Subject: Welding arms for our robot cells

We build welding cells for makers of farm machinery and vehicle frames, and need a six-axis arc welding robot arm, 4,000 a year. It comes complete with stand, wire feeder and torch. We supply the cabinet and the welding source.

The arm must reach 1,440 mm from the swivel axis to the wrist centre. It carries 12 kg, torch included, with the centre of mass 170 mm ahead of the bend axis and 60 mm off the tool axis. Speeds, from the swivel out: 260, 230, 260, 470, 470 and 700°/s. We need at least 300° of swivel and 360° at the tool, and 0.1 mm repeatability at the wire.

It welds at 200 A, 60 % duty, with 1.0 mm wire at up to 20 m/min from a 15 kg EN ISO 544 spool that it carries. Our torch cable is 30 mm thick. It must not snag on jigs, and our fitters must be able to change it in the cell without opening a gearbox. Our torch mount is 98 mm across, on four M5 screws on an 84 mm circle.

Our floor frames have M20 anchors on a 470 mm square. The shoulder axis should be 850 to 1,100 mm above the floor. Arm, stand and full spool together may weigh 340 kg, the limit of our lifting gear. The cabinet gives 200 V, and 1.5 kW on average. The arm stands in spatter, grinding dust and splashes: IP54.

We aim at EUR 15,000 each, without cabinet and source.

We take it that you have the usual robot builder's shop: sheet metal, welding, turning, milling, gear cutting, grinding, painting and assembly. Outside it you will have foundries, forges, die casters, plastic and rubber moulders, extruders, heat treaters, platers, and suppliers of drives and bearings.

Please send us a proposal.

**Design reasoning**

**What 12 kg at full reach asks**

The worst static case is the arm stretched out level. With my estimates of the link masses, the moment about the shoulder is 12×1.45 + 4×1.30 + 11×1.07 + 25×0.78 + 20×0.30 + 4.5×0.58 ≈ 62 kg·m, or about 610 N·m. The elbow sees at most about 215 N·m. At the wrist, the load's centre of mass is 180 mm from the bend axis: 12×9.81×0.18 = 21 N·m, and the wrist's own weight makes it 23. The twist axis holds 12×9.81×0.06 = 7 N·m.

The links follow from the reach. The shoulder stands 155 mm ahead of the swivel, the lower arm is 614 mm long, and the wrist centre lies 640 mm ahead of the elbow and 200 above it. Stretched, that is 155 + 614 + √(640² + 200²) = 1,440 mm.

**Where the torch cable runs**

A cable slung outside the forearm is cheap, but it wraps round the wrist within 360° of twist and catches on jigs. So it runs through the middle of the forearm and wrist. A 30 mm cable needs room to bend, and the way is 50 mm wide up to the tool flange. The torch adapter narrows it to 42 mm and the torch mount to 36. This passage is open at both ends and separate from the grease, so the cable comes out without opening a gearbox.

The price is that no wrist drive can sit on the roll axis.

**Three heavy axes**

Swivel, shoulder and elbow use cycloidal reducers with their own main bearings, so each joint needs no further bearing for the arm's load, if this stays within the maker's moment rating; that has to be worked out. One 1.0 kW motor type serves both swivel and elbow; the shoulder has 2.0 kW.

| Axis | Ratio | Motor at top speed | Rated / peak |
|---|---|---|---|
| Swivel | 117 | 5,080 rpm | 300 / 890 N·m |
| Shoulder | 120 | 4,600 rpm | 600 / 1,500 N·m |
| Elbow | 106.7 | 4,620 rpm | 245 / 610 N·m |

The stretched arm has about 90 kg·m² about the swivel, so 890 N·m brings it to 260°/s in about half a second. The shoulder's case is held by twelve M8 on a 170 mm circle: 1,500/(12×0.085) = 1.5 kN each. In class 12.9, clamped with about 24 kN at a friction of 0.12, each carries 2.9 kN.

**One-sided arm, iron below and aluminium above**

A forked lower arm would be stiffer, but needs a second bearing at each joint and takes the space of the shoulder and elbow motors. I use a single hollow arm on the right. Its waist is about 104 by 49 mm with 7 mm walls. Even the full 1,500 N·m gives only about 40 MPa there, so stiffness decides: the same section in aluminium would bend about 2.4 times as far. It is ductile iron, as is the turret. There a 12 mm web carries the shoulder's torque from the cheek to the floor, since the leaning wall has a free edge at the rear.

Beyond the elbow, every kilogram loads two motors and the 1.5 kW supply. Elbow housing, forearm and wrist are therefore A356 aluminium.

The base is cast iron on a welded pedestal. The column, 177.8 by 8 mm, sees under 20 MPa even at 3,000 N·m of tilting. It lifts the shoulder to 960 mm, and its foot plate has 22 mm holes for the M20 anchors.

**Roll and wrist drives round a hole**

For roll, a motor behind a hollow reducer would block the cable. A 200 W motor lies crosswise instead and drives a 60:1 hypoid ring round the hollow shaft. With the wrist bent square, the load asks about 24 N·m of this axis, against a rating of 25. A crossed-roller bearing carries the forearm.

Wrist motors behind the elbow would need two more tubes round the passage. I put two 150 W motors across the forearm above it, with toothed belts to the wrist. Bend has a 20:30 belt and a 50:1 strain-wave unit. The unit's outer ring is the output, which makes 51×1.5 = 76.5:1 in all. It is rated 25 N·m against the 23 needed. Twist has a 17:68 belt, bevels of 14:28 and a spur pair of 14:74, 42:1 in all. It is rated 12 N·m against 7.

**Getting wires past the turning joints**

A loop outside the base would sweep through the cell over 340° of swivel. The harness and the welding feed instead go through the hollow swivel reducer, in a fixed tube of 40 mm bore. They are tied to a stem that turns with the turret. In the base they wind and unwind as two flat coils, above and below a plastic disc. At the roll axis, the wrist's wires lie between the 53 mm guide tube and the 70 mm bore of the shaft, with a free coil of two and a half turns behind it.

At 200 A and 60 % duty the effective current is 200×√0.6 = 155 A. Four 16 mm² leads carry it through the swivel at 39 A each, because thin leads coil easily. One 60 mm² lead goes on up the arm.

**Wire to the torch**

A feeder beside the spool would have to push wire past the shoulder and elbow. I keep the 16 kg spool on the turret and put the feeder, about 4 kg with valve and socket, behind the elbow, so only a short cable is pushed through. Its rolls turn at 300×22/30 = 220 rpm; at the pressure rolls' 29 mm that is 20.0 m/min.

**What 4,000 a year pays for**

This volume carries foundry patterns and dies for the covers, but not stamping tools. Base, turret, lower arm and elbow housing are sand cast; forearm, wrist body and wrist cap are gravity die cast, the first two round sand cores. Most machined faces get 2.5 mm of stock, and each casting is machined from two to six sides. The forearm's side covers, the drum cover and the rear cover are pressure die cast. Plates and brackets are laser-cut. Shafts are turned and ground only where seals, bearings or gears need it. Motors, reducers, the hypoid and bevel sets, bearings, feeder and torch are bought.

A second encoder at each output would improve accuracy, but the price aim rules out six of them. The encoders in the motors have to do.

**Building it and getting back in**

The robot is built on a stand that leaves the base open below. Swivel reducer, base and turret come first, then shoulder, lower arm and elbow. The forearm goes into the barrel with its bearing and ring gear as one stack. The wrist is built on the bench and slid into the fork. The coils are tied before the bottom cover closes. In service, the two side covers open the belts, and the guide tube pulls out backwards, once the feeder and the rear cover are off, when the wrist's wires are changed.

**Check against the enquiry**

- Reach: met, 1,440 mm.
- Payload: the elbow meets it, and so does twist. Roll and bend use 24 and 23 of 25 N·m by estimate, before the torch cable's drag; both must be worked out with weighed parts, and may need a stronger drive. The shoulder's 610 N·m at full reach is just over its reducer's rating of 600, though well under the peak. That rating is for the mean load in motion, not for holding still, and 15° off level the moment is down to 610×cos 15° = 589 N·m. The 2.0 kW motor holds the arm with 610/120 = 5.1 of its rated 6.4 N·m. So the shoulder meets it too if the mean over the duty cycle stays under 600 N·m, which is to be tested. Long holds at full reach belong on the brake.
- Speeds: met by the gearing. Bend turns its motor at 5,990 of 6,000 rpm, with no reserve.
- Travel: met, 340° of swivel and 420° of twist. The torch cable's life in torsion and in the wrist's tight bend is to be tested; please tell us its least bending radius.
- Repeatability: to be tested. The spur pair's 0.05 mm of play on a 37 mm radius is 4.6 minutes of arc, and the bevels add about 1. At the contact tip, 57 mm off the axis, this is 0.1 mm if the load reverses. That leaves nothing for the other five axes, so the spur pair's play is taken up at assembly. The wrist cap carries the large gear, and its screw holes let it shift by the 0.05/(2×tan 20°) = 0.07 mm that this takes. Only then are its dowel holes reamed, from the front and on into the wrist body. How close the pair runs without binding is to be tested.
- Welding current: sized for 200 A at 60 %; heating to be tested. Wire: 20 m/min with no reserve, not even for slip, so the speed under load is to be tested, and a faster feeder motor may be needed. The 15 kg spool, 300 mm across by the standard though drawn at 268 in the model, fits its guard, which is 320 mm inside.
- Torch mount: met, 98 mm across with four M5 on 84 mm. Torch cable: changing it from outside is met if its end fittings pass the adapter's 42 mm. It runs inside the forearm, but between the fork's prongs it lies open above and below, so snagging there is to be tested.
- Anchors and shoulder height: met, 470 mm square and 960 mm.
- Mass: met by estimate, 300 of 340 kg.
- Supply: 200 V met; the 1.5 kW average is to be tested.
- IP54: missed at the feeder, which is open, and at the spool, whose guard needs a front lid and a seal where the wire leaves. The joints and covers are sealed; to be tested. The feeder needs a sealed, hinged hood, which also keeps fingers out of the rolls. How it seals round the wire inlet, the torch socket and the pressure arms, and whether it clears the moving arm, has to be worked out.
- Volume: the processes suit it, but the shop's hours for some 80 robots a week have to be worked out.
- Price: not costed; quotes and those hours must show whether EUR 15,000 holds. The shared motor type, the cast housings and the missing output encoders serve it.

One danger and one trade-off remain. The swivel's cast stop is for teaching speed; at full speed and reach the arm holds about 900 J, which would break it, and the controller's limits and the brakes can fail. Stop and buffer must therefore be sized to catch the arm at full speed and reach, which may cost some of the 340° of swivel, of which 300° are needed. Even if the 20° to spare at each end all serve as stroke, the mean torque is 900/0.35 = 2,600 N·m, or about 17 kN at the dog's 155 mm radius. Dog, block and buffer have to be worked out for that. So do the shoulder's and elbow's cast horns: at 230°/s the stretched arm holds about 500 J about the shoulder, and the caps there are only 4 mm thick. Neither such stops nor the feeder's hood nor the spool's lid and seal are in the model that follows yet, and all hold up its release. And the A356 castings depend on the foundry's T6 treatment for their strength.

design.py (build123d, millimetres) builds the pieces and their assembly, and ends with product, the parts list, where each made piece names the folder of its shop programs. Its other words: bodies: what moves as one, the first standing still; joins: how the copies of a body hold; joints: a tree, each at 0 in the pose drawn; couples: gears, screws, belts and cables; springs: their two ends; cables: drawn only; order: each copy with the way it comes from, and how far; show: about six seconds of the product at work; stands: false if it is held, hung or bolted down; mounted: what a wall, door or bench holds; yearly: how many are made in a year; spec: the ratings, loads, sizes and flows of such a product; drives: what moves each axis; tools: tool points with their payload; harnesses: wires and cables with their ends, holds and runs, cut to length. Part 1 of 6:

FILE: design.py
import math
from bisect import bisect
from functools import cache
from itertools import accumulate
from typing import NamedTuple

from build123d import *


# ---------------------------------------------------------------- axes
# Each link has its own frame: X forward, Y to the robot's left, Z up, with the lower arm upright and the forearm level.
PEDESTAL_H = 510
SHOULDER_X, SHOULDER_Z = 155, 450
ARM_L = 614
ROLL_Z, FOREARM_L = 200, 640
FLANGE_X = 100
PASSAGE_D = 50
POSE = {"swivel": 90, "shoulder": 14, "elbow": -12, "roll": 0, "bend": -60, "twist": 90}
TRAVEL = {"swivel": (-170, 170), "shoulder": (-90, 155), "elbow": (-85, 140), "roll": (-150, 150), "bend": (-135, 90), "twist": (-210, 210)}

BASE = Pos(0, 0, PEDESTAL_H) * Rot(0, 0, 180)
TURRET = BASE * Rot(0, 0, POSE["swivel"])
ARM = TURRET * Pos(SHOULDER_X, 0, SHOULDER_Z) * Rot(0, POSE["shoulder"], 0)
ELBOW = ARM * Pos(0, 0, ARM_L) * Rot(0, -POSE["elbow"], 0)
FOREARM = ELBOW * Pos(FOREARM_L, 0, ROLL_Z) * Rot(POSE["roll"], 0, 0)
WRIST = FOREARM * Rot(0, -POSE["bend"], 0)
FLANGE = WRIST * Rot(POSE["twist"], 0, 0)

# ---------------------------------------------------------------- shop standards
PITCH = {3: 0.5, 4: 0.7, 5: 0.8, 6: 1, 8: 1.25, 10: 1.5, 12: 1.75, 16: 2}
CLEAR = {3: 3.4, 4: 4.5, 5: 5.5, 6: 6.6, 8: 9, 10: 11, 16: 18}
HEAD = {3: 5.5, 4: 7, 5: 8.5, 6: 10, 8: 13, 10: 16, 16: 24}
SPOT = {3: 6.5, 4: 8, 5: 10, 6: 11, 8: 14, 10: 17.5, 16: 30}
PLAY = 0.04  # off a spigot's diameter
GRIP = 0.02  # interference of a pressed bearing ring; half of it up to 30 across
PILOT_PLAY = 0.02  # off a spigot or shaft that centres a gear
NIP = 0.02  # a clamped bearing ring stands this far proud of its seat
MILLED_PLAY = 0.08  # on seats that are too large for the boring head and centre no motor on its reducer
SHIM_T = 0.5  # nominal: each shim is picked to set its mesh or its nip
LEAD_IN = 0.5
EDGE_BREAK = 0.5  # off the cut edges of the pedestal's plates
RELIEF = 0.3  # under the end of a spigot whose shoulder bears
STOCK = 2.5  # cast on faces that are machined
DRAFT = 1.5
SHUT_OFF = 5  # lean of the faces on which the halves of a mould shut
WAY = {"+X": Vector(1, 0, 0), "-X": Vector(-1, 0, 0), "+Y": Vector(0, 1, 0), "-Y": Vector(0, -1, 0), "+Z": Vector(0, 0, 1), "-Z": Vector(0, 0, -1)}


class Cut(NamedTuple):
    """A machined feature: it is cut from the side `way`, `depth` below its points, and clears what stands `above` them."""
    kind: str  # drill, duct (a blind grease way), tap, ream, spot (a screw head's seat), seat (a bore that fits), bore, face
    way: str
    points: list
    d: float | tuple  # a rectangular face: its two sides and its corner radius
    depth: float = 0
    above: float = 0


def point(way, at, u=0, v=0):
    """The point at `at` on the axis of `way`; u and v are the other two coordinates, in the order x, y, z."""
    return {"X": (at, u, v), "Y": (u, at, v), "Z": (u, v, at)}[way[-1]]


def cut(kind, way, at, places, d, depth=0, above=0):
    return Cut(kind, way, [point(way, at, *p) for p in places], d, depth, above)


def polar(r, angle, centre=(0, 0)):
    return centre[0] + r * math.cos(math.radians(angle)), centre[1] + r * math.sin(math.radians(angle))


def circle_of(count, pcd, start=0, centre=(0, 0)):
    return [polar(pcd / 2, start + 360 * k / count, centre) for k in range(count)]


def corners_of(a, b, centre=(0, 0)):
    return [(centre[0] + i * a / 2, centre[1] + j * b / 2) for i, j in ((1, 1), (-1, 1), (-1, -1), (1, -1))]


def oblong(u0, u1, v0, v1, r=0):
    return [(u0, v0, r), (u1, v0, r), (u1, v1, r), (u0, v1, r)]


def sector(r0, r1, angle, half, r=0):
    """Four corners between two radii, `half` degrees to each side of the angle."""
    return [(*polar(radius, angle + side * half), r) for radius, side in ((r0, -1), (r1, -1), (r1, 1), (r0, 1))]


def stand(way, at, u=0, v=0, turn=0):
    """The place of a piece whose own Z points along `way`; its X lies along the first other axis, turned by `turn`."""
    return Plane(point(way, at, u, v), x_dir=point(way, 0, 1, 0), z_dir=WAY[way]).location * Rot(0, 0, turn)


MIDDLE = [(0, 0)]

# ---------------------------------------------------------------- motors: flange, spigot, bolt circle, screw, shaft, shaft length
class Frame(NamedTuple):
    side: float
    spigot: float
    pcd: float
    screw: int
    shaft: float
    reach: float


LARGE = Frame(130, 110, 145, 8, 19, 26)
MEDIUM = Frame(60, 50, 70, 5, 11, 22)
SMALL = Frame(40, 30, 46, 4, 8, 13)
LARGE_FLANGE, LONG_MOTOR, SHORT_MOTOR, ROLL_MOTOR_L, WRIST_MOTOR_L = 12, 176, 148, 98, 112
SPIGOT_L, MOTOR_SEAT = 5, 6.6  # a large motor's spigot, and its seat with room for an O-ring on the floor
SOCKET_X, SOCKET_Y, SOCKET_BACK = 74, 15, 46  # a large motor's sockets: off its axis, to each side, from its end
KEY_W, KEY_TOP = 6, 12  # DIN 6885 key on the 19 shaft
HUB_D, HUB_SEAL = 32, (32, 45, 7)  # the pinions' hubs and their lip seals

# ---------------------------------------------------------------- pedestal
PLATE_T, TOP_PLATE, FOOT_PLATE, PLATE_R = 20, 400, 560, 40
EYE_HOLES = corners_of(324, 324)  # M12, for lifting eyes
COLUMN_D, COLUMN_WALL = 177.8, 8
GUSSET_T, GUSSET_TOP, GUSSET_FOOT = 15, 194, 265
ANCHORS, ANCHOR_D, VENT_D = corners_of(470, 470), 22, 60
COLUMN_H, COLUMN_R, SNIPE = PEDESTAL_H - 2 * PLATE_T, COLUMN_D / 2, 15
GUSSET = [(COLUMN_R + SNIPE, 0), (GUSSET_FOOT, 0), (GUSSET_TOP, COLUMN_H), (COLUMN_R + SNIPE, COLUMN_H), (COLUMN_R, COLUMN_H - SNIPE), (COLUMN_R, SNIPE)]

# ---------------------------------------------------------------- base and swivel
FOOT, FOOT_T, DRUM_D, BASE_H, BASE_WALL = 300, 20, 292, 172, 8
BOX_X, BOX_HALF, BOX_H = -222, 120, 136
BASE_BOLTS, BASE_DOWELS, JACK_HOLES = corners_of(260, 260), [(136, 100), (136, -100)], corners_of(200, 272)
MARK_LUG = oblong(-167, -141, 72, BOX_HALF - 8, 4)
DECK_Z, DECK_T = 118, 18  # the deck that carries the reducer
SWIVEL_CARRIER_D, SWIVEL_CASE_D, SWIVEL_SPIGOT, SWIVEL_BORE = 150, 222, 182, 48  # RV-50C class
SWIVEL_CARRIER_BOLTS = [polar(64, a + b) for a in (0, 120, 240) for b in (-22, 0, 22)]
SWIVEL_CASE_BOLTS = circle_of(8, 206, 12.5)
TUBE_D, TUBE_BORE, TUBE_SEAL, TUBE_SCREWS = 45, 40, (45, 58, 7), circle_of(3, 62, 60)
SWIVEL_MODULE, SWIVEL_TEETH, SWIVEL_RATIO = 2, (20, 72), 32.54
GEAR_BEARING, ROOF_Z = (55, 72, 9), 208  # 6811: the centre gear's upper bearing, under the roof of the grease room
SWIVEL_WAYS, SWIVEL_DUCT_D, SWIVEL_DUCT_Z = circle_of(3, 100, 300), 8.5, 109  # grease rises from the base past the reducer's cranks
SWIVEL_MOTOR_ANGLE = 125
SWIVEL_MOTOR = polar(SWIVEL_MODULE * sum(SWIVEL_TEETH) / 2, SWIVEL_MOTOR_ANGLE)
SWIVEL_MOTOR_BOLTS = circle_of(4, LARGE.pcd, SWIVEL_MOTOR_ANGLE + 45, SWIVEL_MOTOR)
PANEL_T, GASKET_T, GASKET_SHEET = 4, 1, 1.2  # the gaskets are squeezed by a sixth
PANEL_X = BOX_X - GASKET_T - PANEL_T
PANEL = oblong(-117, 117, 2, 133, 6)
PANEL_WINDOW = oblong(-102, 102, 17, 118, 12)
PANEL_SCREWS = [(y, z) for y in (-108, 0, 108) for z in (10, 126)]
INLET, INLET_WINDOW = (68, 68), (35, 60)  # heavy-duty connector, size 10 B
INLET_SCREWS = corners_of(32, 83, INLET)
GAS_PORT, PORT_D = (20, 102), 16.66  # G3/8 bulkhead
WELD_PORT, WELD_PORT_D, WELD_PORT_FLAT, WELD_PORT_L = (-55, 100), 24, 11, 38  # EN 60974-12 panel socket, size 35-50
EARTH_STUD, FRAME_EARTH, FRAME_EARTH_X = (20, 34), (90, 30), -184  # earth screws in the connector plate and in the casting
BOTTOM_Z, BOTTOM_D, BOTTOM_HOLE, BOTTOM_T, BOTTOM_SCREWS = 12, 268, 242, 2, circle_of(8, 256, 22.5)  # the cover under the base
BOARD, BOARD_T, BOARD_AT, STANDOFF_H = (90, 56), 1.6, (-50, 54), 10
PILLAR_R, TIE_BAR_D, BASE_TIES = 127, 8, [(205, 62), (155, 33)]  # angle, z: bars on cast pillars, which the harness and the welding feed are tied to
# The turret's dog meets the buffer on the base's block flat on, at 171.5 degrees each way
DOG, DOG_Z, BUFFER_TIP_R = sector(147, 164, 0, 3.75, 2), 161.5, 145
STOP_BLOCK, SWIVEL_BUFFER, STOP_Z = sector(138, 178, 180, 3.5, 2), sector(BUFFER_TIP_R, 182, 180, 4.85, 2), (158, 171.5)
BOARD_HOLES, HOLDER_PEGS = corners_of(80, 46), [(25.25, -23), (-21.25, -11)]  # the AA cell holder stands on two pegs

BASE_CUTS = [
    cut("bore", "-Z", DECK_Z - DECK_T, MIDDLE, 156, 0, 5),
    cut("drill", "-Z", DECK_Z - DECK_T, SWIVEL_CARRIER_BOLTS, CLEAR[10], DECK_T + 4),
    cut("drill", "-Z", 0, BASE_BOLTS, CLEAR[16], FOOT_T),
    cut("ream", "-Z", 0, BASE_DOWELS, 12, FOOT_T + 1),
    cut("tap", "-Z", 0, JACK_HOLES, 8, FOOT_T + 3),
    cut("face", "-Z", 5, MIDDLE, (60, 340, 0), 0, 5),
    cut("bore", "-Z", BOTTOM_Z, MIDDLE, BOTTOM_D + 2, 0, STOCK),
    cut("tap", "-Z", BOTTOM_Z, BOTTOM_SCREWS, 4, 8),
    cut("face", "+Z", BASE_H, MIDDLE, 300, 0, STOCK),
    cut("seat", "+Z", DECK_Z + 4, MIDDLE, SWIVEL_CARRIER_D + MILLED_PLAY, 4),
    cut("seat", "+Z", DECK_Z, MIDDLE, 76, 6),
    cut("bore", "+Z", DECK_Z - 6, MIDDLE, 48, DECK_T - 5),
    cut("tap", "+Z", DECK_Z - 6, TUBE_SCREWS, 4, DECK_T - 4),
    cut("duct", "+Z", DECK_Z, SWIVEL_WAYS[:1], SWIVEL_DUCT_D, DECK_Z - SWIVEL_DUCT_Z + 1),
    cut("spot", "+Z", FOOT_T - 1, BASE_BOLTS, 28, 0, 4),
    cut("tap", "+Z", BOX_H, [(BOX_X + 9, y) for y in (-54, 54)], 6, 9),
    cut("face", "-X", BOX_X, [(0, BOX_H / 2)], (260, 160, 0), 0, 5),
    cut("tap", "-X", BOX_X, PANEL_SCREWS, 5, 10),
    cut("spot", "-X", FRAME_EARTH_X, [FRAME_EARTH], 22, 0, STOCK),
    cut("tap", "-X", FRAME_EARTH_X, [FRAME_EARTH], 6, 12),
]
BASE_SOLE = cut("face", "-Z", 0, [(-38, 0)], (400, 320, 0), 0, STOCK)
BASE_MARK = cut("tap", "-X", MARK_LUG[0][0], [(100, 149)], 6, 10)
SWIVEL_INLET = cut("tap", "-Y", -142, [(SWIVEL_WAYS[0][0], SWIVEL_DUCT_Z)], 10, 13, 2)
SWIVEL_DUCT = SWIVEL_INLET._replace(kind="duct", d=SWIVEL_DUCT_D, depth=98)

# ---------------------------------------------------------------- turret and shoulder
SHOULDER = (SHOULDER_X, SHOULDER_Z)
SKIRT_D, SKIRT_Z, SKIRT_H, FLOOR_Z, TURRET_WALL = 330, 174, 20, 224, 11
CHEEK_D, CHEEK_Y, SHOULDER_MOTOR_Y = 186, (-32, 9), 4
# z, rear, front, right, left, fullness of the left and of the right half
HOOD = [(176, -152, 168, -156, 163, (2.1, 2)), (224, -155, 174, -140, 163, (2.1, 2.2)), (260, -158, 186, -112, 162, (2, 2.9)), (300, -158, 204, -74, 161, (2, 3.8)),
        (335, -158, 221, -46, 159, (2, 4.5)), (380, -158, 237, -36, 155, (2, 5)), (420, -158, 243, -35, 150, (2, 5)), (455, -158, 243, -35, 146, (2, 5))]
RIM = [(CHEEK_Y[1], 600), (CHEEK_Y[1], 384, 48), (112, 345, 130), (185, 232), (260, 232), (260, 600)]  # y, z: the wall's edge as it falls to the left
HOOD_BACK = [(-260, FLOOR_Z + 2), (34, FLOOR_Z + 2, 14), (70, 480), (-260, 480)]  # x, z
HOOD_JOINT = -10  # y: the hood's halves, and the cores that shape them, meet here
WEB_X, WEB_T, WEB_R = 58, 12, 5  # rear edge, thickness and fillets of the web that takes the shoulder's torque from the cheek to the floor
LUGS, LUG_Z = [[(72, -110), (96, -168, 6), (130, -168, 6), (128, -80)], [(72, 110), (128, 80), (126, 168, 6), (92, 168, 6)]], (194, 216)
TRAY, TRAY_Z = [(-66, -142, 16), (-146, -168, 16), (-194, -88, 150), (-212, -15, 150), (-184, 100, 16), (-66, -46, 16)], 238
TRAY_COVER_T = 3
TRAY_SCREWS = [(-77, -131), (-122, -150), (-182, -88), (-196, -12), (-178, 72), (-76, -50)]
TRAY_BOLT, TRAY_SPACER = (-141, -153), (8.4, 18, 10)  # a fixing point for the user's hoses
SPOOL_PAD_Y, SPOOL_SCREWS = 168, corners_of(30, 36, (41, 220))
TURRET_CLAMP = (-8, -128)
BUSH_D, BUSH_Z, BUSH_H, BUSH_HOLES = 51, 218, 12, [(16, (8.5, 4.5)), (14.5, (-9, 4))]  # closes the cable tube round the harness and the welding feed
# A stem hangs from the turret through the cable tube and takes both bundles round with it, untwisted and clear of the wall.
# At its foot they wind and unwind like clock springs: the harness on top of a disc, the welding feed under it.
STEM, STEM_Y, DISC_D, DISC_Z, DISC_T, GLIDE_T = (20, 10), -10, 236, 44, 5, 1.5
STEM_SCREWS = circle_of(2, 11, 0, (0, STEM_Y))
HANGER, HANGER_Z, HANGER_T, HANGER_SCREWS = oblong(-17, 17, -44, -4.5, 3), 230, 3, circle_of(2, 22, 0, (0, -37))
COIL_R, COIL_STARTS, DISC_WINDOW = 50, (20, 245), (44, polar(36, 185))  # the ties on the disc, and the feed's way through it
STEM_CUTS = [cut("tap", "+Z", HANGER_Z, STEM_SCREWS, 5, 14), cut("tap", "-Z", DISC_Z + DISC_T, STEM_SCREWS, 5, 14)]
PINION_BORE, PINION_WALL = 48, 9  # the swivel pinion's bay in the grease room
CHEEK_PLUG = cut("tap", "+Z", 549, [(165, -12)], 8, 13)  # the shoulder's old grease leaves here, from a crank gear's window
CHEEK_DUCT, CHEEK_DUCT_Z = CHEEK_PLUG._replace(kind="duct", d=6, depth=53), 498
SWIVEL_PLUGS = [(-44, -52)]  # the swivel's old grease leaves here
HORN_D, BUFFER_T, BUFFER_H = 36, 4, 30  # cast stop horns in polyurethane caps, met 3 to 4 degrees past the range
SHOULDER_HORNS, SHOULDER_HORN_Y = [(168, 283), (70, 325)], -116
CLAMP_BORE, CLAMP_H, CLAMP_W, CLAMP_FOOT, CLAMP_PITCH = 34, 23, 20, 8, 58  # saddle clamp for the harness sleeve


class Cycloid(NamedTuple):
    """A two-stage cycloidal reducer. Lengths count from the carrier's face, which lies toward the motor."""
    carrier: float
    case: float
    spigot: float
    flange: tuple
    length: float
    module: float
    teeth: tuple
    cranks: list
    carrier_screw: int
    carrier_bolts: list
    case_screw: int
    case_bolts: list
    dowels: list = []


PINS, PINION_SHIFT, CRANK_FACE = 40, 0.3, (22, 30)
RV60 = Cycloid(140, 184, 156, (10, 30), 68, 1.25, (14, 42), [90, 210, 330], 10, [polar(56, a + b) for a in (30, 150, 270) for b in (-19, 0, 19)], 8, circle_of(12, 170, 15))
RV25 = Cycloid(106, 136, 113, (8, 24), 58, 1, (15, 40), [0, 180], 8, [polar(42, a + b) for a in (90, 270) for b in (-36, -12, 12, 36)], 5, circle_of(12, 124, 15), circle_of(2, 58, 90))
SHOULDER_CARRIER_Y = -24
SHOULDER_BOLTS = [(SHOULDER_X + u, SHOULDER_Z + v) for u, v in RV60.carrier_bolts]

TURRET_CUTS = [
    cut("face", "-Z", SKIRT_Z, MIDDLE, 256, 0, STOCK),
    cut("face", "-Z", SKIRT_Z, [(0, 158)], (64, 40, 10), 0, 18),  # takes the ingate off
    cut("seat", "-Z", SKIRT_Z, MIDDLE, SWIVEL_SPIGOT, 13),
    cut("bore", "-Z", ROOF_Z, MIDDLE, 48, 20),
    cut("seat", "-Z", ROOF_Z - GEAR_BEARING[2], MIDDLE, *GEAR_BEARING[1:]),
    cut("bore", "-Z", ROOF_Z, MIDDLE, 66, 1),
    cut("seat", "-Z", ROOF_Z + 1, MIDDLE, *TUBE_SEAL[1:]),
    cut("tap", "-Z", SKIRT_Z, SWIVEL_CASE_BOLTS, 8, 18),
    cut("face", "+Z", TRAY_Z, [(-140, -33)], (150, 276, 0), 0, STOCK),
    cut("tap", "+Z", TRAY_Z, TRAY_SCREWS, 5, 10),
    cut("tap", "+Z", TRAY_Z, [TRAY_BOLT], 8, 15),
    cut("bore", "+Z", FLOOR_Z, [SWIVEL_MOTOR], 164, 0, 3),
    cut("seat", "+Z", FLOOR_Z, [SWIVEL_MOTOR], LARGE.spigot, MOTOR_SEAT),
    cut("bore", "+Z", FLOOR_Z - MOTOR_SEAT, [SWIVEL_MOTOR], PINION_BORE, 33),
    cut("bore", "+Z", BUSH_Z, MIDDLE, BUSH_D, 0, 10),
    cut("tap", "+Z", FLOOR_Z, SWIVEL_MOTOR_BOLTS, 8, 12),
    cut("face", "+Z", FLOOR_Z, [(-13, -98)], (90, 104, 10), 0, 7),
    cut("tap", "+Z", FLOOR_Z, [(TURRET_CLAMP[0] + s * CLAMP_PITCH / 2, TURRET_CLAMP[1]) for s in (-1, 1)], 5, 10),
    cut("tap", "+Z", FLOOR_Z, SWIVEL_PLUGS, 8, 19, 2),
    cut("face", "+Z", HANGER_Z, [(0, HANGER_SCREWS[0][1])], (50, 30, 10), 0, STOCK),
    cut("tap", "+Z", HANGER_Z, HANGER_SCREWS, 5, 11),
    cut("face", "-Y", CHEEK_Y[0], [SHOULDER], 204, 0, STOCK),
    cut("seat", "-Y", CHEEK_Y[0], [SHOULDER], RV60.carrier, 8),
    cut("bore", "-Y", SHOULDER_CARRIER_Y, [SHOULDER], 36, 26),
    cut("seat", "-Y", SHOULDER_CARRIER_Y, [SHOULDER], HUB_SEAL[1], 12),
    cut("drill", "-Y", SHOULDER_CARRIER_Y, SHOULDER_BOLTS, CLEAR[10], 14),
    cut("duct", "-Y", SHOULDER_CARRIER_Y, [(CHEEK_PLUG.points[0][0], CHEEK_DUCT_Z)], 5, 12),
    cut("bore", "+Y", SHOULDER_MOTOR_Y, [SHOULDER], 163, 0, STOCK),
    cut("seat", "+Y", SHOULDER_MOTOR_Y, [SHOULDER], LARGE.spigot, MOTOR_SEAT),
    cut("spot", "+Y", -12, SHOULDER_BOLTS, SPOT[10], 0, 16),
    cut("tap", "+Y", SHOULDER_MOTOR_Y, circle_of(4, LARGE.pcd, 45, SHOULDER), 8, 16),
    cut("face", "+Y", SPOOL_PAD_Y, [(30, 226)], (84, 80, 0), 0, STOCK),
    cut("tap", "+Y", SPOOL_PAD_Y, SPOOL_SCREWS, 8, 14),
]

# ---------------------------------------------------------------- lower arm
# z, rear, front, outer side, inner side
SHANK = [(15, -90, 88, -102, -60), (60, -96, 72, -112, -60), (105, -98, 50, -121, -64), (150, -94, 31, -128, -78), (200, -92, 18, -133, -85), (280, -92, 12, -135, -86),
         (400, -85, 20, -131, -85), (450, -78, 29, -127, -82), (500, -69, 42, -121, -72), (550, -64, 56, -114, -66), (605, -66, 66, -106, -66)]
ARM_PARTING, ARM_WALL = -97, 7
LOWER_HUB_D, LOWER_HUB_Y = 194, (-106, -54)
UPPER_HUB_D, UPPER_HUB_Y = 148, (-110, -62)
CORE_HOLES, CORE_HOLE_D = [(-43, 237), (-36, 418)], 56
GUIDE_X, GUIDE_Y, GUIDE_Z, GUIDE_W, GUIDE_T, POST_H = -40, -138, (215, 325), 80, 2, 50
POST_Z = 251
ARM_CLAMPS = [(GUIDE_X, POST_Z + s * 24) for s in (-1, 1)]
GUIDE_POSTS = [(GUIDE_X + s * pitch / 2, z) for pitch, z in ((CLAMP_PITCH, POST_Z), (66, 300)) for s in (-1, 1)]
GUIDE_HOLES = [(x - GUIDE_X, z - sum(GUIDE_Z) / 2) for x, z in GUIDE_POSTS]
USER_HOLES = [(-14, 296), (-66, 296), (-4, 264), (-78, 264), (-16, 274), (-68, 276), (-2, 308), (-70, 316), (-10, 204)]
MARK, MARK_T, MARK_PITCH = (30, 10), 1.5, 14  # the zero marks' plates
ARM_MARKS, ARM_MARK_Y = [(34, 113, -45), (-56, 126, 90), (-24, 491, 70)], -58  # x, z, slant
MARK_SCREWS = [at for x, z, slant in ARM_MARKS for at in circle_of(2, MARK_PITCH, slant, (x, z))]
HUB_LUGS = (10, -70)  # raised lands on the lower hub's rim
ARM_PLUGS = [cut("tap", "-Y", LOWER_HUB_Y[0], [(30, -30)], 8, 14), cut("tap", "-Y", UPPER_HUB_Y[0], [(22, ARM_L + 22)], 8, 14)]  # grease inlets; the outlets lie beyond the reducers

ARM_CUTS = [
    cut("face", "+Y", LOWER_HUB_Y[1], MIDDLE, 208, 0, STOCK),
    cut("seat", "+Y", LOWER_HUB_Y[1], MIDDLE, RV60.spigot + MILLED_PLAY, 38),
    cut("drill", "+Y", LOWER_HUB_Y[1], RV60.case_bolts, CLEAR[8], 45),
    cut("face", "+Y", UPPER_HUB_Y[1], [(0, ARM_L)], 156, 0, STOCK),
    cut("seat", "+Y", UPPER_HUB_Y[1], [(0, ARM_L)], RV25.spigot + MILLED_PLAY, 34),
    cut("drill", "+Y", UPPER_HUB_Y[1], [(u, ARM_L + v) for u, v in RV25.case_bolts], CLEAR[5], 42),
    cut("tap", "+Y", -86, USER_HOLES, 6, 11, 3),
    cut("face", "+Y", ARM_MARK_Y, [mark[:2] for mark in ARM_MARKS], 40, 0, STOCK),
    cut("tap", "+Y", ARM_MARK_Y, MARK_SCREWS, 4, 8),
    cut("spot", "-Y", -98, RV60.case_bolts, SPOT[8], 0, 22),
    cut("spot", "-Y", -103, [(u, ARM_L + v) for u, v in RV25.case_bolts], SPOT[5], 0, 14),
    *ARM_PLUGS,
    cut("face", "-Y", GUIDE_Y, [(GUIDE_X, sum(GUIDE_Z) / 2)], (90, 130, 0), 0, STOCK),
    cut("tap", "-Y", GUIDE_Y, [(x + s * CLAMP_PITCH / 2, z) for x, z in ARM_CLAMPS for s in (-1, 1)], 5, 15),
    cut("tap", "-Y", GUIDE_Y, GUIDE_POSTS, 4, 8),
]

# ---------------------------------------------------------------- elbow housing and roll
ROLL = (0, ROLL_Z)
BARREL_D, BARREL_X, BARREL_BORE = 158, (108, 279), 140
BOSS_D, BOSS_Y, ELBOW_MOTOR_Y, ELBOW_CARRIER_Y = 162, -44, -16, -38
STRUT_ANGLE, STRUT_WALL = 41, 6
# along the strut, lower edge, upper edge, right, left
STRUT = [(-20, -72, 50, -40, 8), (20, -80, 60, -43, 22), (70, -81, 50, -43, 30), (120, -81, 22, -43, 31), (170, -81, 8, -44, 33), (230, -82, 20, -48, 42), (280, -82, 30, -52, 50), (305, -60, 30, -50, 48)]
EAR = [(-52, 40), (92, 40), (84, 104, 14), (-46, 104, 14)]
CAP, CAP_D, CAP_Y, CAP_T, CAP_HOLE = (118, 57), 74, 33, 2, 46
CAP_SCREWS = circle_of(3, 60, 50, CAP)
DRUM, DRUM_Y, DRUM_WALL = oblong(124, 276, 124, 276, 50), -135, 5
DRUM_SCREWS = [(132, 215), (170, 267), (268, 215), (256, 144), (205, 132)]
NECK_ANGLE, NECK_END, NECK_HALF, NECK_CLAMP = 225, 122, 45, 107  # the harness's way into the drum, from the drum's middle
DRUM_MIDDLE, HARNESS_PLATE_T, DRUM_COVER_H, COVER_WALL = (200, ROLL_Z), 5, 52, 2.5
FEEDER_SCREWS = [(-32, 92), (62, 92)]
ELBOW_HORNS, ELBOW_HORN_Y, ELBOW_HORN_D, ELBOW_BUFFER_T = [(92, 77), (32, 112)], -96, 42, 7.5
HORN_RIB = [(24, 78, 6), (96, 48, 18), (120, 88, 20), (34, 141, 20), (5, 112, 18)]  # ties the two horns to each other and to the housing, up to their caps
ELBOW_OUTLET = cut("tap", "-X", -80.5, [(-30, 0)], 8, 11, 1)  # the elbow's old grease leaves here, from a crank gear's window
ELBOW_DUCT = ELBOW_OUTLET._replace(kind="duct", d=5, depth=38)
DRUM_EARTHS, DRUM_EARTH_Y = [(173, 147), (190, 147)], -115  # the bonding wires from the base and to the forearm
TOOL_WAY_D = 196  # kept free behind the barrel, for the boring tools and the rear cover
CARRIER_SEAT_Y, CARRIER_WASHER = -30, (8.4, 16, 1.6)  # ISO 7089, 300 HV
CARRIER_PIN, DIAMOND_D, DIAMOND_L, DIAMOND_LAND = RV25.dowels[0], 6, 16, 1  # the spigot centres the reducer's carrier, and one diamond pin clocks it
TAB_R, TAB_ANGLES = 89, (272, 250)  # the elbow's zero pointers
STRUT_PAD = [(150, 52), (210, 116, 2), (139, 121, 3), (112, 88)]
BULKHEAD_X, ROLL_BEARING, ROLL_BEARING_X, CHAMBER_D = (194, 206), (78, 140, 16), 254, 117
ROLL_SEAL, SLEEVE_SEAL, SLEEVE_BORE, GUIDE_TUBE_D = (110, 130, 8), (75, 90, 6), 70, 53
REAR_SEAL = (GUIDE_TUBE_D, 65, 7)
ROLL_BEARING_BOLTS, ROLL_DOWEL = [polar(64, a) for a in (20, 65, 110, 200, 245, 290, 335)], polar(64, 357.5)
ROOT_BOLTS = circle_of(8, 89, 22.5)
HYPOID, HYPOID_RATIO, CARTRIDGE_Y, ROLL_MOTOR_Y = (221, 235), 60, -76, -89
CARTRIDGE_D = 42
CARTRIDGE_THREADS = cut("tap", "-Y", CARTRIDGE_Y, circle_of(4, MEDIUM.pcd, 45, HYPOID), 5, 12.5)
REAR_SCREWS = circle_of(6, 149, 30, ROLL)
ROLL_PLUGS = [(214, 18), (238, 18)]
REAR_COVER_H, REAR_FLANGE_T, GLAND_R, GLAND_D, DRUM_CLIP = 20, 5, 48, 18, (150, 130)
TIE_POST_ANGLE, TIE_POST_H = 132, 70  # holds the outer end of the wrist harness's coil behind the roll shaft
TIE_POST, ROLL_COIL, ROLL_COIL_X = polar(63.5, TIE_POST_ANGLE, ROLL), (TIE_POST_ANGLE - 900, TIE_POST_ANGLE), (176, 130)
TIE_POST_THREAD = cut("tap", "-X", BULKHEAD_X[0], [TIE_POST], 4, 7.5)

ELBOW_CUTS = [
    cut("face", "-Y", DRUM_Y, [DRUM_MIDDLE], (170, 170, 0), 0, STOCK),
    cut("tap", "-Y", DRUM_Y, DRUM_SCREWS, 4, 11),
    cut("spot", "-Y", DRUM_EARTH_Y, DRUM_EARTHS, SPOT[8], 0, 1.5),
    cut("tap", "-Y", DRUM_EARTH_Y, DRUM_EARTHS, 4, 10),
    cut("face", "-Y", CARTRIDGE_Y, [HYPOID], (66, 66, 10), 0, STOCK),
    cut("bore", "-Y", CARTRIDGE_Y, [HYPOID], 26, 46),
    cut("seat", "-Y", CARTRIDGE_Y, [HYPOID], CARTRIDGE_D, 24),
    CARTRIDGE_THREADS,
    cut("face", "-Y", BOSS_Y, MIDDLE, 160, 0, STOCK),
    cut("seat", "-Y", BOSS_Y, MIDDLE, RV25.carrier, 6),
    cut("bore", "-Y", ELBOW_CARRIER_Y, MIDDLE, 36, 20),
    cut("seat", "-Y", ELBOW_CARRIER_Y, MIDDLE, HUB_SEAL[1], HUB_SEAL[2]),
    cut("drill", "-Y", ELBOW_CARRIER_Y, RV25.carrier_bolts, CLEAR[8], 10),
    cut("ream", "-Y", ELBOW_CARRIER_Y, [CARRIER_PIN], DIAMOND_D, DIAMOND_L / 2),
    cut("duct", "-Y", ELBOW_CARRIER_Y, [(-42, 0)], 6, 10.5),
    cut("bore", "+Y", ELBOW_MOTOR_Y, MIDDLE, 165, 0, STOCK),
    cut("face", "+Y", ELBOW_MOTOR_Y, [(0, 85)], (152, 80, 10), 0, STOCK),
    cut("seat", "+Y", ELBOW_MOTOR_Y, MIDDLE, LARGE.spigot, MOTOR_SEAT),
    cut("spot", "+Y", CARRIER_SEAT_Y, RV25.carrier_bolts, 18, 0, 8),
    cut("face", "+Y", ELBOW_MOTOR_Y, [(-14, -86)], (70, 36, 10), 0, STOCK),
    cut("tap", "+Y", ELBOW_MOTOR_Y, [polar(TAB_R, a) for a in TAB_ANGLES], 4, 8),
    cut("tap", "+Y", BARREL_D / 2 + 3, [(269, ROLL_Z + z) for z in (-16, 0, 16)], 4, 6),
    cut("tap", "+Y", ELBOW_MOTOR_Y, circle_of(4, LARGE.pcd, 45), 8, 16),
    cut("tap", "+Y", ELBOW_MOTOR_Y, FEEDER_SCREWS, 8, 15),
    cut("face", "+Y", CAP_Y, [CAP], 78, 0, 6),
    cut("tap", "+Y", CAP_Y, CAP_SCREWS, 4, 8),
    cut("face", "+X", BARREL_X[1], [ROLL], 180, 0, 6),
    cut("seat", "+X", BARREL_X[1], [ROLL], ROLL_BEARING[1] + MILLED_PLAY, BARREL_X[1] - ROLL_BEARING_X),
    cut("bore", "+X", ROLL_BEARING_X, [ROLL], CHAMBER_D, ROLL_BEARING_X - BULKHEAD_X[1]),
    cut("bore", "+X", BULKHEAD_X[1], [ROLL], 80, 12),
    cut("seat", "+X", BULKHEAD_X[1], [ROLL], SLEEVE_SEAL[1], SLEEVE_SEAL[2]),
    cut("drill", "+X", ROLL_BEARING_X, [(u, ROLL_Z + v) for u, v in ROLL_BEARING_BOLTS], CLEAR[6], 61),
    cut("ream", "+X", ROLL_BEARING_X, [(ROLL_DOWEL[0], ROLL_Z + ROLL_DOWEL[1])], 6, 8),
    cut("face", "-X", BARREL_X[0], [ROLL], 162, 0, STOCK),
    cut("bore", "-X", BULKHEAD_X[0], [ROLL], BARREL_BORE - 0.5, 0, 4),
    cut("seat", "-X", BARREL_X[0], [ROLL], BARREL_BORE + 1, 4),
    cut("tap", "-X", BARREL_X[0], REAR_SCREWS, 4, 10),
    TIE_POST_THREAD,
    cut("tap", "+Z", ROLL_Z + 90, [(149, y) for y in (-30, 30)], 6, 10),
    cut("spot", "+Z", ROLL_Z + 74, ROLL_PLUGS, SPOT[6], 0, 6),
    cut("tap", "+Z", ROLL_Z + 74, ROLL_PLUGS, 8, 22),
]

# ---------------------------------------------------------------- forearm
ROOT_X, ROOT_T = -360, 15
NOSE_R = 49
SIDE = [(-356, -2, 14), (-325, -24, 40), (-150, -24, 500), (NOSE_R, -57, NOSE_R - 1), (NOSE_R, 41, NOSE_R - 1), (-205, 86, 500), (-354, 86, 14)]  # x, z
SIDE_SCREWS = [(-345, 77), (-269, 79), (-186, 75), (-116, 63), (-47, 51), (29, 30), (42, 0), (26, -33), (-57, -32), (-120, -22), (-187, -17), (-273, -17), (-347, 3)]
LEFT_Y, RIGHT_Y, LEFT_FLOOR, RIGHT_FLOOR, SIDE_COVER_H, SIDE_RIM = 83, -77, 75, -68, 11, 5
FORK = [(80, -64), (80, 65), (-110, 65, 150), (-205, 38, 42), (-205, -37, 42), (-110, -64, 150)]  # x, y
# x, half width, bottom, top
BELLY = [(-352, 73, -76, 60), (-335, 70, -69, 55), (-310, 63, -56, 50), (-275, 57, -45, 45), (-220, 57, -41, 40), (-170, 60, -37, 35), (-120, 62, -22, 30)]
TOP_HOLES = [(-160, 70), (-160, -62)]
NOSE_PAD_X, NOSE_HOLES = NOSE_R + 3, [(72, z) for z in (-10, 0, 10)]  # pad for the bend axis's zero mark
BEND_MOTOR, TWIST_MOTOR = (-238, 52), (-288, 52)
BAY = oblong(ROOT_X + ROOT_T, -212, -12, 79, 8)  # the wrist motors' room
MOTOR_PLATE, MOTOR_PLATE_T, MOTOR_PLATE_SCREWS = (78, 43), 3, corners_of(64, 24)
BEND_PAD_Y, BEND_BOLTS, BEND_PILOT_D = -62, circle_of(6, 48), 24
PIVOT_BEARING, PIVOT_Y = (50, 65, 7), 67  # 6810
BELT_PITCH, BELT_W, BEND_PULLEYS, TWIST_PULLEYS = 3, 6, (20, 30), (17, 68)  # HTD 3M
BAY_BAR, FOREARM_EARTH = (-324, 50), (-322, 9)
TUBE_SCREW_X, TUBE_SCREW_Z = ROOT_X + 8, -41  # the guide tube's set screw lies deep in the flange

FOREARM_CUTS = [
    cut("face", "+Y", LEFT_Y, [(-154, 14)], (420, 160, 0), 0, 5),
    cut("tap", "+Y", LEFT_Y, SIDE_SCREWS, 4, 8),
    cut("face", "+Y", LEFT_FLOOR, [TWIST_MOTOR], (86, 44, 5), 0, 8),
    cut("tap", "+Y", LEFT_FLOOR, [(TWIST_MOTOR[0] + u, TWIST_MOTOR[1] + v) for u, v in MOTOR_PLATE_SCREWS], 4, 9),
    cut("bore", "+Y", LEFT_FLOOR, MIDDLE, 71, 0, 8),
    cut("bore", "+Y", LEFT_FLOOR, MIDDLE, 60, 12),
    cut("seat", "+Y", LEFT_FLOOR, MIDDLE, PIVOT_BEARING[1] + PILOT_PLAY, LEFT_FLOOR - PIVOT_Y),
    cut("ream", "+Y", BEND_PAD_Y + 2, MIDDLE, BEND_PILOT_D, 10),  # in line with the pivot bearing's seat
    cut("face", "-Y", RIGHT_Y, [(-154, 14)], (420, 160, 0), 0, 5),
    cut("tap", "-Y", RIGHT_Y, SIDE_SCREWS, 4, 8),
    cut("face", "-Y", RIGHT_FLOOR, [BEND_MOTOR], (86, 44, 5), 0, 9),
    cut("tap", "-Y", RIGHT_FLOOR, [(BEND_MOTOR[0] + u, BEND_MOTOR[1] + v) for u, v in MOTOR_PLATE_SCREWS], 4, 9),
    cut("bore", "-Y", RIGHT_FLOOR, MIDDLE, 62, 0, 9),
    cut("drill", "-Y", RIGHT_FLOOR, BEND_BOLTS, CLEAR[4], 9),
    cut("spot", "-Y", RIGHT_FLOOR, [FOREARM_EARTH], 24, 0, 2),
    cut("tap", "-Y", RIGHT_FLOOR, [FOREARM_EARTH], 4, 9),
    cut("face", "-X", ROOT_X, MIDDLE, 165, 0, STOCK),
    cut("seat", "-X", ROOT_X, MIDDLE, ROLL_SEAL[0] + MILLED_PLAY, 3),
    cut("seat", "-X", ROOT_X + 3, MIDDLE, GUIDE_TUBE_D + 0.1, 40),
    cut("spot", "-X", ROOT_X + 40, [(0, 32)], SPOT[8], 0, 37),
    cut("tap", "-X", ROOT_X + 3, ROOT_BOLTS, 5, 15),
    cut("face", "+X", -36, [(BEND_PAD_Y + 12, 0)], (24, 100, 10), 0, 72),
    cut("tap", "+X", NOSE_PAD_X, NOSE_HOLES, 3, 5),
    cut("tap", "+Z", 78, TOP_HOLES, 6, 6, 2),
    cut("duct", "-Z", -BARREL_D / 2, [(TUBE_SCREW_X, 0)], CLEAR[6], BARREL_D / 2 + TUBE_SCREW_Z),
    cut("tap", "-Z", TUBE_SCREW_Z, [(TUBE_SCREW_X, 0)], 6, 17),
]

# ---------------------------------------------------------------- wrist
RIGHT_CHEEK_D, RIGHT_CHEEK, LEFT_CHEEK = 94, (-60, -25), (26, 63)
DISH_D, DISH_Y, PORT_BOSS_D = 68, -28, 13  # the dish in the right cheek's inner face, and the bosses round the plugs
LEFT_CHEEK_SIDE = [(-44, -40, 36), (60, -40), (60, 42), (-46, 42, 8)]  # x, z
RING_X, WRIST_CAP_X = (48, 76), 94
RING = [(-57, -57, 50), (62, -58, 14), (62, 57, 44), (-57, 57, 44)]  # y, z
WRIST_CAP_SCREWS = [(38, 36), (-36, 36), (-36, -36), (50, -46)]
WRIST_DOWELS = [(4, 50), (4, -50)]
THROAT = [(-70, RIGHT_CHEEK[1]), (RING_X[0] + 1, RIGHT_CHEEK[1], 16), (RING_X[0] + 1, LEFT_CHEEK[0], 16), (-70, LEFT_CHEEK[0])]  # x, y: the torch cable's way between the cheeks
WAVE_CASE_D, WAVE_SPIGOT, WAVE_Y, WAVE_RATIO, WAVE_BOLTS = 80, 64, -46, 50, circle_of(8, 72)  # size 20 flat unit
TWIST_TEETH, BEVEL_TEETH = (14, 74), (14, 28)  # module 1
LAYSHAFT_Y = sum(TWIST_TEETH) / 2
GEAR_X, FLANGE_BEARING, CAP_SHOULDER_D = 66, (70, 86, 8), 81
GEAR_FACE, GEAR_WEB = RING_X[1] - GEAR_X, 4.5 - RELIEF  # the twist gear's spigot ends short of the tool flange, so that its screws clamp the bearing's inner ring
TWIST_SEAL, TWIST_SLEEVE_SEAT = (55, 63, 5), (53, 14)  # the lip seal in the twist gear runs on a sleeve that stands in the wrist body
WAVE_PORT_Y, WAVE_GROOVES, SPUR_VENT = -38, circle_of(2, 66, 67.5), (70, -12)  # grease crosses the bend reducer from top to bottom
WAVE_PORTS, CARTRIDGE_SCREW = [(x, WAVE_PORT_Y) for x, _ in WAVE_GROOVES], (36, LAYSHAFT_Y)
PIVOT_SPIGOT_D, PIVOT_SPIGOT_L = 30, 2  # centres the pivot hub on the left cheek
PIVOT_SCREWS, GEAR_SCREWS = circle_of(4, 38, 45), circle_of(6, 56, 15)
TOOL_SPIGOT, TOOL_SCREWS, TOOL_DOWEL = 62, circle_of(8, 56, 22.5), [(28, 0)]

WRIST_CUTS = [
    cut("face", "+X", RING_X[1], [(2, 0)], (130, 130, 0), 0, STOCK),
    cut("seat", "+X", RING_X[1], MIDDLE, 79, 11),
    cut("bore", "+X", GEAR_X - 1, MIDDLE, PASSAGE_D + 1, 33),
    cut("seat", "+X", GEAR_X - 1, MIDDLE, *TWIST_SLEEVE_SEAT),
    cut("bore", "+X", RING_X[1], [(LAYSHAFT_Y, 0)], 30, 86),
    cut("seat", "+X", RING_X[1], [(LAYSHAFT_Y, 0)], 32, 54),
    cut("tap", "+X", RING_X[1], WRIST_CAP_SCREWS, 4, 10),
    cut("ream", "+X", RING_X[1], WRIST_DOWELS, 4, 6),
    cut("face", "-Y", RIGHT_CHEEK[0], MIDDLE, 100, 0, STOCK),
    cut("bore", "-Y", RIGHT_CHEEK[0], MIDDLE, WAVE_CASE_D + 1, WAVE_Y - RIGHT_CHEEK[0]),
    cut("duct", "-Y", WAVE_Y, WAVE_GROOVES, 5, 14.5),
    cut("seat", "-Y", WAVE_Y, MIDDLE, WAVE_SPIGOT, 14.5),
    cut("tap", "-Y", WAVE_Y, WAVE_BOLTS, 3, 9),
    cut("face", "+Y", LEFT_CHEEK[1], [(10, 0)], (130, 100, 0), 0, STOCK),
    cut("seat", "+Y", LEFT_CHEEK[1], MIDDLE, PIVOT_SPIGOT_D, PIVOT_SPIGOT_L + RELIEF),
    cut("spot", "+Y", LAYSHAFT_Y + 8, MIDDLE, SPOT[10], 0, 9),
    cut("tap", "+Y", LEFT_CHEEK[1], PIVOT_SCREWS, 3, 7),
    cut("tap", "+Z", 45, [CARTRIDGE_SCREW], 5, 31),
    cut("tap", "+Z", 42, [(0, LAYSHAFT_Y)], 5, 29),
    cut("tap", "+Z", 56, [SPUR_VENT], 5, 21, 1),
    cut("tap", "+Z", 49, WAVE_PORTS[:1], 5, 23),
    cut("tap", "-Z", -45, WAVE_PORTS[1:], 5, 19),
]

# ---------------------------------------------------------------- welding equipment
SPOOL, SPOOL_D, SPOOL_W, SPOOL_BORE, SPOOL_Y = (-92, 368), 268, 100, 51, 208
ARBOR_D, SPOOL_PIN = 50, (44.5, 0)  # for EN ISO 544 spools: bore 50.5 to 53, 100 to 103 wide, driving hole of 10
GUARD_D, BRACKET_T, BRACKET_TOP = 324, 6, 562
FEEDER_Z, FEEDER_BRACKET_T, FEEDER_X = 140, 6, (-172, -36)
FEEDER_FEET = [(-140, 36), (-60, 36)]
TORCH_X, TORCH_D, TORCH_SCREWS = 110, 98, circle_of(4, 84, 45)
NECK_X, NECK_D, NECK_BEND_X, NECK_BEND_R, TORCH_ANGLE = 268, 22, 372, 80, 40
BOOT_X, NOZZLE_L = 172, 56
NECK_KEY, NECK_SCREW_X = 5, NECK_X - 14  # a key clocks the neck and a set screw clamps it
COUPLING, TERMINAL = (-120, 296), (-130, -50)
SPOOL_BRACKET = [(68, 188, 5), (68, 256, 5), (-40, 400, 40), (-95, 480, 40), (-95, BRACKET_TOP - 3 * BRACKET_T), (-145, BRACKET_TOP - 3 * BRACKET_T), (-145, 330, 40), (-10, 188, 20)]  # x, z
SPOOL_ARM_Y = 340
FEEDER_BRACKET = [(-46, 83, 4), (74, 83, 4), (74, 104, 4), (20, 118, 4), (20, FEEDER_Z - 2 * FEEDER_BRACKET_T), (-176, FEEDER_Z - 2 * FEEDER_BRACKET_T), (-176, 114, 4)]  # x, z
FEEDER_SHELF_Y = 50


# ---------------------------------------------------------------- turned pieces: steps of (diameter, length) from z = 0, outside and inside
class Steps(NamedTuple):
    outer: list
    bore: list
    lead: int | None = None  # the end, 0 or -1, that is pushed through a seal's lip


def tip_d(module, teeth, shift=0):
    return module * (teeth + 2 + 2 * shift)


def pulley_d(teeth):
    return round(teeth * BELT_PITCH / math.pi - 0.76, 2)


HUB_Z, BACKLASH, FLAT, PULLEY_Z, PULLEY_W, GROOVE_D, GROOVE_DEPTH = 6, 0.06, 3.5, 4.5, 7.7, 2, 1.3
FINE_BACKLASH, BEVEL_BACKLASH = 0.025, 0.012  # off each tooth of the twist axis's spur and bevel pairs: under 6 minutes of arc at the flange
SEAL_CONE = (3.6, 3.2)  # leads a lip onto its shaft at just under 30 degrees: off the diameter, and length
B7003, B6000, B6900 = (17, 35, 10), (10, 26, 8), (10, 22, 6)
SWIVEL_GEAR, SHOULDER_GEAR, ELBOW_GEAR = (SWIVEL_MODULE, SWIVEL_TEETH[0], 0), (RV60.module, RV60.teeth[0], PINION_SHIFT), (RV25.module, RV25.teeth[0], PINION_SHIFT)

TWIST_GEARS = (1, TWIST_TEETH[0], PINION_SHIFT), (1, TWIST_TEETH[1], -PINION_SHIFT)
SWIVEL_PINION = Steps([(HUB_D, 15), (tip_d(*SWIVEL_GEAR), 14)], [(LARGE.shaft, 21), (CLEAR[5], 4), (SPOT[5], 4)])
SHOULDER_PINION = Steps([(HUB_D, 26), (14.5, 17), (tip_d(*SHOULDER_GEAR), 10)], [(LARGE.shaft, 21), (CLEAR[5], 32)])
ELBOW_PINION = Steps([(HUB_D, 25), (12.5, 12), (tip_d(*ELBOW_GEAR), 10)], [(LARGE.shaft, 21), (CLEAR[5], 26)])
CABLE_TUBE = Steps([(76 - PLAY, 6), (SWIVEL_BORE - 0.2, 12), (SWIVEL_BORE - 3.2, 3), (SWIVEL_BORE - 0.2, 4), (TUBE_D, 80)], [(TUBE_BORE, 105)], -1)
ROLL_SHAFT = Steps([(SLEEVE_SEAL[0], 38), (ROLL_BEARING[0] - PLAY, 44), (106, 1), (ROLL_SEAL[0] - PLAY, 12)], [(SLEEVE_BORE, 95)], 0)
ROLL_CARTRIDGE = Steps([(CARTRIDGE_D - PLAY, 18.5), (82, 12.5)], [(B7003[1] - GRIP / 2, B7003[2]), (30, 2.5), (B7003[1] - GRIP / 2, 15.5), (MEDIUM.spigot, 3)])
PIVOT_HUB = Steps([(PIVOT_SPIGOT_D - PILOT_PLAY, PIVOT_SPIGOT_L), (PIVOT_BEARING[0] + GRIP / 2, 11), (54, 4.5)], [(B6000[1] - GRIP / 2, B6000[2]), (19, 3.5), (B6900[1] - GRIP / 2, B6900[2])])
BEND_PILOT = Steps([(BEND_PILOT_D - PILOT_PLAY, 10)], [(20, 10)])
TWIST_CARTRIDGE = Steps([(32 - PILOT_PLAY, 42)], [(22 - GRIP / 2, 6), (19, 30), (22 - GRIP / 2, 6)])
TWIST_PINION = Steps([(8 - PLAY, 14.2), (10 + GRIP / 2, 41.8), (12, 2), (tip_d(*TWIST_GEARS[0]), 9.5)], [])
TWIST_GEAR = Steps([(tip_d(*TWIST_GEARS[1]), GEAR_FACE), (FLANGE_BEARING[0] - PILOT_PLAY / 2, GEAR_WEB)], [TWIST_SEAL[1:], (62, 5), (PASSAGE_D, GEAR_WEB)])
TWIST_SLEEVE = Steps([(TWIST_SLEEVE_SEAT[0] - PLAY, TWIST_SLEEVE_SEAT[1]), (TWIST_SEAL[0], 7.4)], [(PASSAGE_D, TWIST_SLEEVE_SEAT[1] + 7.4)], -1)
TOOL_FLANGE = Steps([(FLANGE_BEARING[0] - PILOT_PLAY / 2, 3.5), (SLEEVE_SEAL[0], 11), (TOOL_SPIGOT - PLAY, 5)], [(PASSAGE_D, 19.5)])
TORCH_ADAPTER = Steps([(TORCH_D, 14)], [(TOOL_SPIGOT, 4), (42, 10)])
BEND_PULLEY = Steps([(8 - PLAY, 14), (14, 12.5), (32, 1), (pulley_d(BEND_PULLEYS[1]), PULLEY_W)], [(CLEAR[3], 27.5 + PULLEY_W)])
TWIST_PULLEY = Steps([(13, 1), (68, 1), (pulley_d(TWIST_PULLEYS[1]), PULLEY_W)], [(2 * FLAT, 2 + PULLEY_W)])
GUIDE_TUBE_X, GUIDE_TUBE_CONE = (84, FOREARM_L + ROOT_X + 43), (2, 3)
DOG_POINT = (4, 1.5)  # the set screw's point stands in a hole of the guide tube, so it need not press on the thin wall
GUIDE_TUBE_HOLE = cut("drill", "-Y", -GUIDE_TUBE_D / 2, [(0, FOREARM_L + TUBE_SCREW_X - GUIDE_TUBE_X[0])], DOG_POINT[0] + 0.1, 3)


def motor_pulley(teeth):
    return Steps([(pulley_d(teeth), PULLEY_W), (22, 1)], [(2 * FLAT, PULLEY_W + 1)])


CABLE_TUBE_CUTS = [cut("drill", "-Z", 0, TUBE_SCREWS, CLEAR[4], 6)]
ROLL_SHAFT_CUTS = [cut("drill", "+Z", 95, ROOT_BOLTS, CLEAR[5], 13)]
ROLL_CARTRIDGE_CUTS = [cut("drill", "+Z", 31, circle_of(4, MEDIUM.pcd, 45), CLEAR[5], 12.5)]
PIVOT_HUB_CUTS = [cut("spot", "+Z", 12.5, PIVOT_SCREWS, SPOT[3], 0, 5), cut("drill", "+Z", 12.5, PIVOT_SCREWS, CLEAR[3], 11)]
TWIST_PINION_CUTS = [cut("tap", "-Z", 0, MIDDLE, 4, 9)]
TWIST_GEAR_CUTS = [cut("drill", "+Z", GEAR_FACE + GEAR_WEB, GEAR_SCREWS, CLEAR[3], GEAR_WEB)]
TOOL_FLANGE_CUTS = [cut("tap", "-Z", 0, GEAR_SCREWS, 3, 7), cut("tap", "+Z", 19.5, TOOL_SCREWS, 4, 8), cut("ream", "+Z", 19.5, TOOL_DOWEL, 4, 6)]
TORCH_ADAPTER_CUTS = [cut("spot", "+Z", 9.5, TOOL_SCREWS, SPOT[4], 0, 4.5), cut("drill", "+Z", 9.5, TOOL_SCREWS, CLEAR[4], 6), cut("ream", "+Z", 14, TOOL_DOWEL, 4.05, 11),
                      cut("tap", "+Z", 14, TORCH_SCREWS, 5, 10)]


# ================================================================ sketches and features
def outline(way, at, corners):
    """A flat face square to `way`, through corners (u, v) or (u, v, radius)."""
    spots, runs = [Vector(point(way, at, *c[:2])) for c in corners], []
    for k, corner in enumerate(corners):
        here = spots[k]
        back, on = (spots[k - 1] - here).normalized(), (spots[(k + 1) % len(spots)] - here).normalized()
        r, half = corner[2] if len(corner) > 2 else 0, math.radians(back.get_angle(on)) / 2
        runs.append((here + back * (r / math.tan(half)), here + (back + on).normalized() * (r / math.sin(half) - r), here + on * (r / math.tan(half))) if r else (here,))
    edges = []
    for run, following in zip(runs, runs[1:] + runs[:1]):
        edges += [Edge.make_three_point_arc(*run)] if len(run) > 1 else []
        edges.append(Edge.make_line(run[-1], following[0]))
    return Face(Wire(edges))


def inset(corners, by):
    """The same corners, moved inward."""
    spots = [Vector(*c[:2]) for c in corners]
    sense, out = math.copysign(1, sum(a.cross(b).Z for a, b in zip(spots, spots[1:] + spots[:1]))), []
    for k, corner in enumerate(corners):
        a, b = (spots[k] - spots[k - 1]).normalized(), (spots[(k + 1) % len(spots)] - spots[k]).normalized()
        moved = spots[k] + Vector(-a.Y - b.Y, a.X + b.X) * (sense * by / (1 + a.dot(b)))
        r = corner[2] if len(corner) > 2 else 0
        out.append((moved.X, moved.Y, max(r - by * math.copysign(1, sense * a.cross(b).Z), 1) if r else 0))
    return out


def block(way, start, end, corners, draft=0, edge=0):
    """The outline drawn out from start to end, narrowing by the draft, with its far edge rounded."""
    with BuildPart() as part:
        if draft:
            loft([outline(way, start, corners), outline(way, end, inset(corners, abs(end - start) * math.tan(math.radians(draft))))], ruled=True)
        else:
            extrude(outline(way, start, corners), abs(end - start), dir=point(way, math.copysign(1, end - start)))
        if edge:
            fillet(part.edges().group_by(getattr(Axis, way[-1]))[-1 if end > start else 0], edge)
    return part.part


def turned(profile, way="Z", centre=(0, 0)):
    """A profile of (diameter, position) or (diameter, position, radius), revolved."""
    flat = {"X": "Z", "Y": "Z", "Z": "Y"}[way[-1]]
    corners = [((h, d / 2) if way[-1] == "X" else (d / 2, h)) + tuple(r) for d, h, *r in profile]
    with BuildPart() as part:
        revolve(outline(flat, 0, corners).translate(point(way, 0, *centre)), Axis(point(way, 0, *centre), point(way, 1)))
    return part.part


def rod(d, start, end, way="Z", centre=(0, 0), bore=0):
    return turned([(bore, start), (d, start), (d, end), (bore, end)], way, centre)


def boss(d, start, end, way="Z", centre=(0, 0), edge=0, draft=DRAFT):
    """A round boss that narrows by the draft from start to end."""
    return turned([(0, start), (d, start), (d - 2 * abs(end - start) * math.tan(math.radians(draft)), end, edge), (0, end)], way, centre)
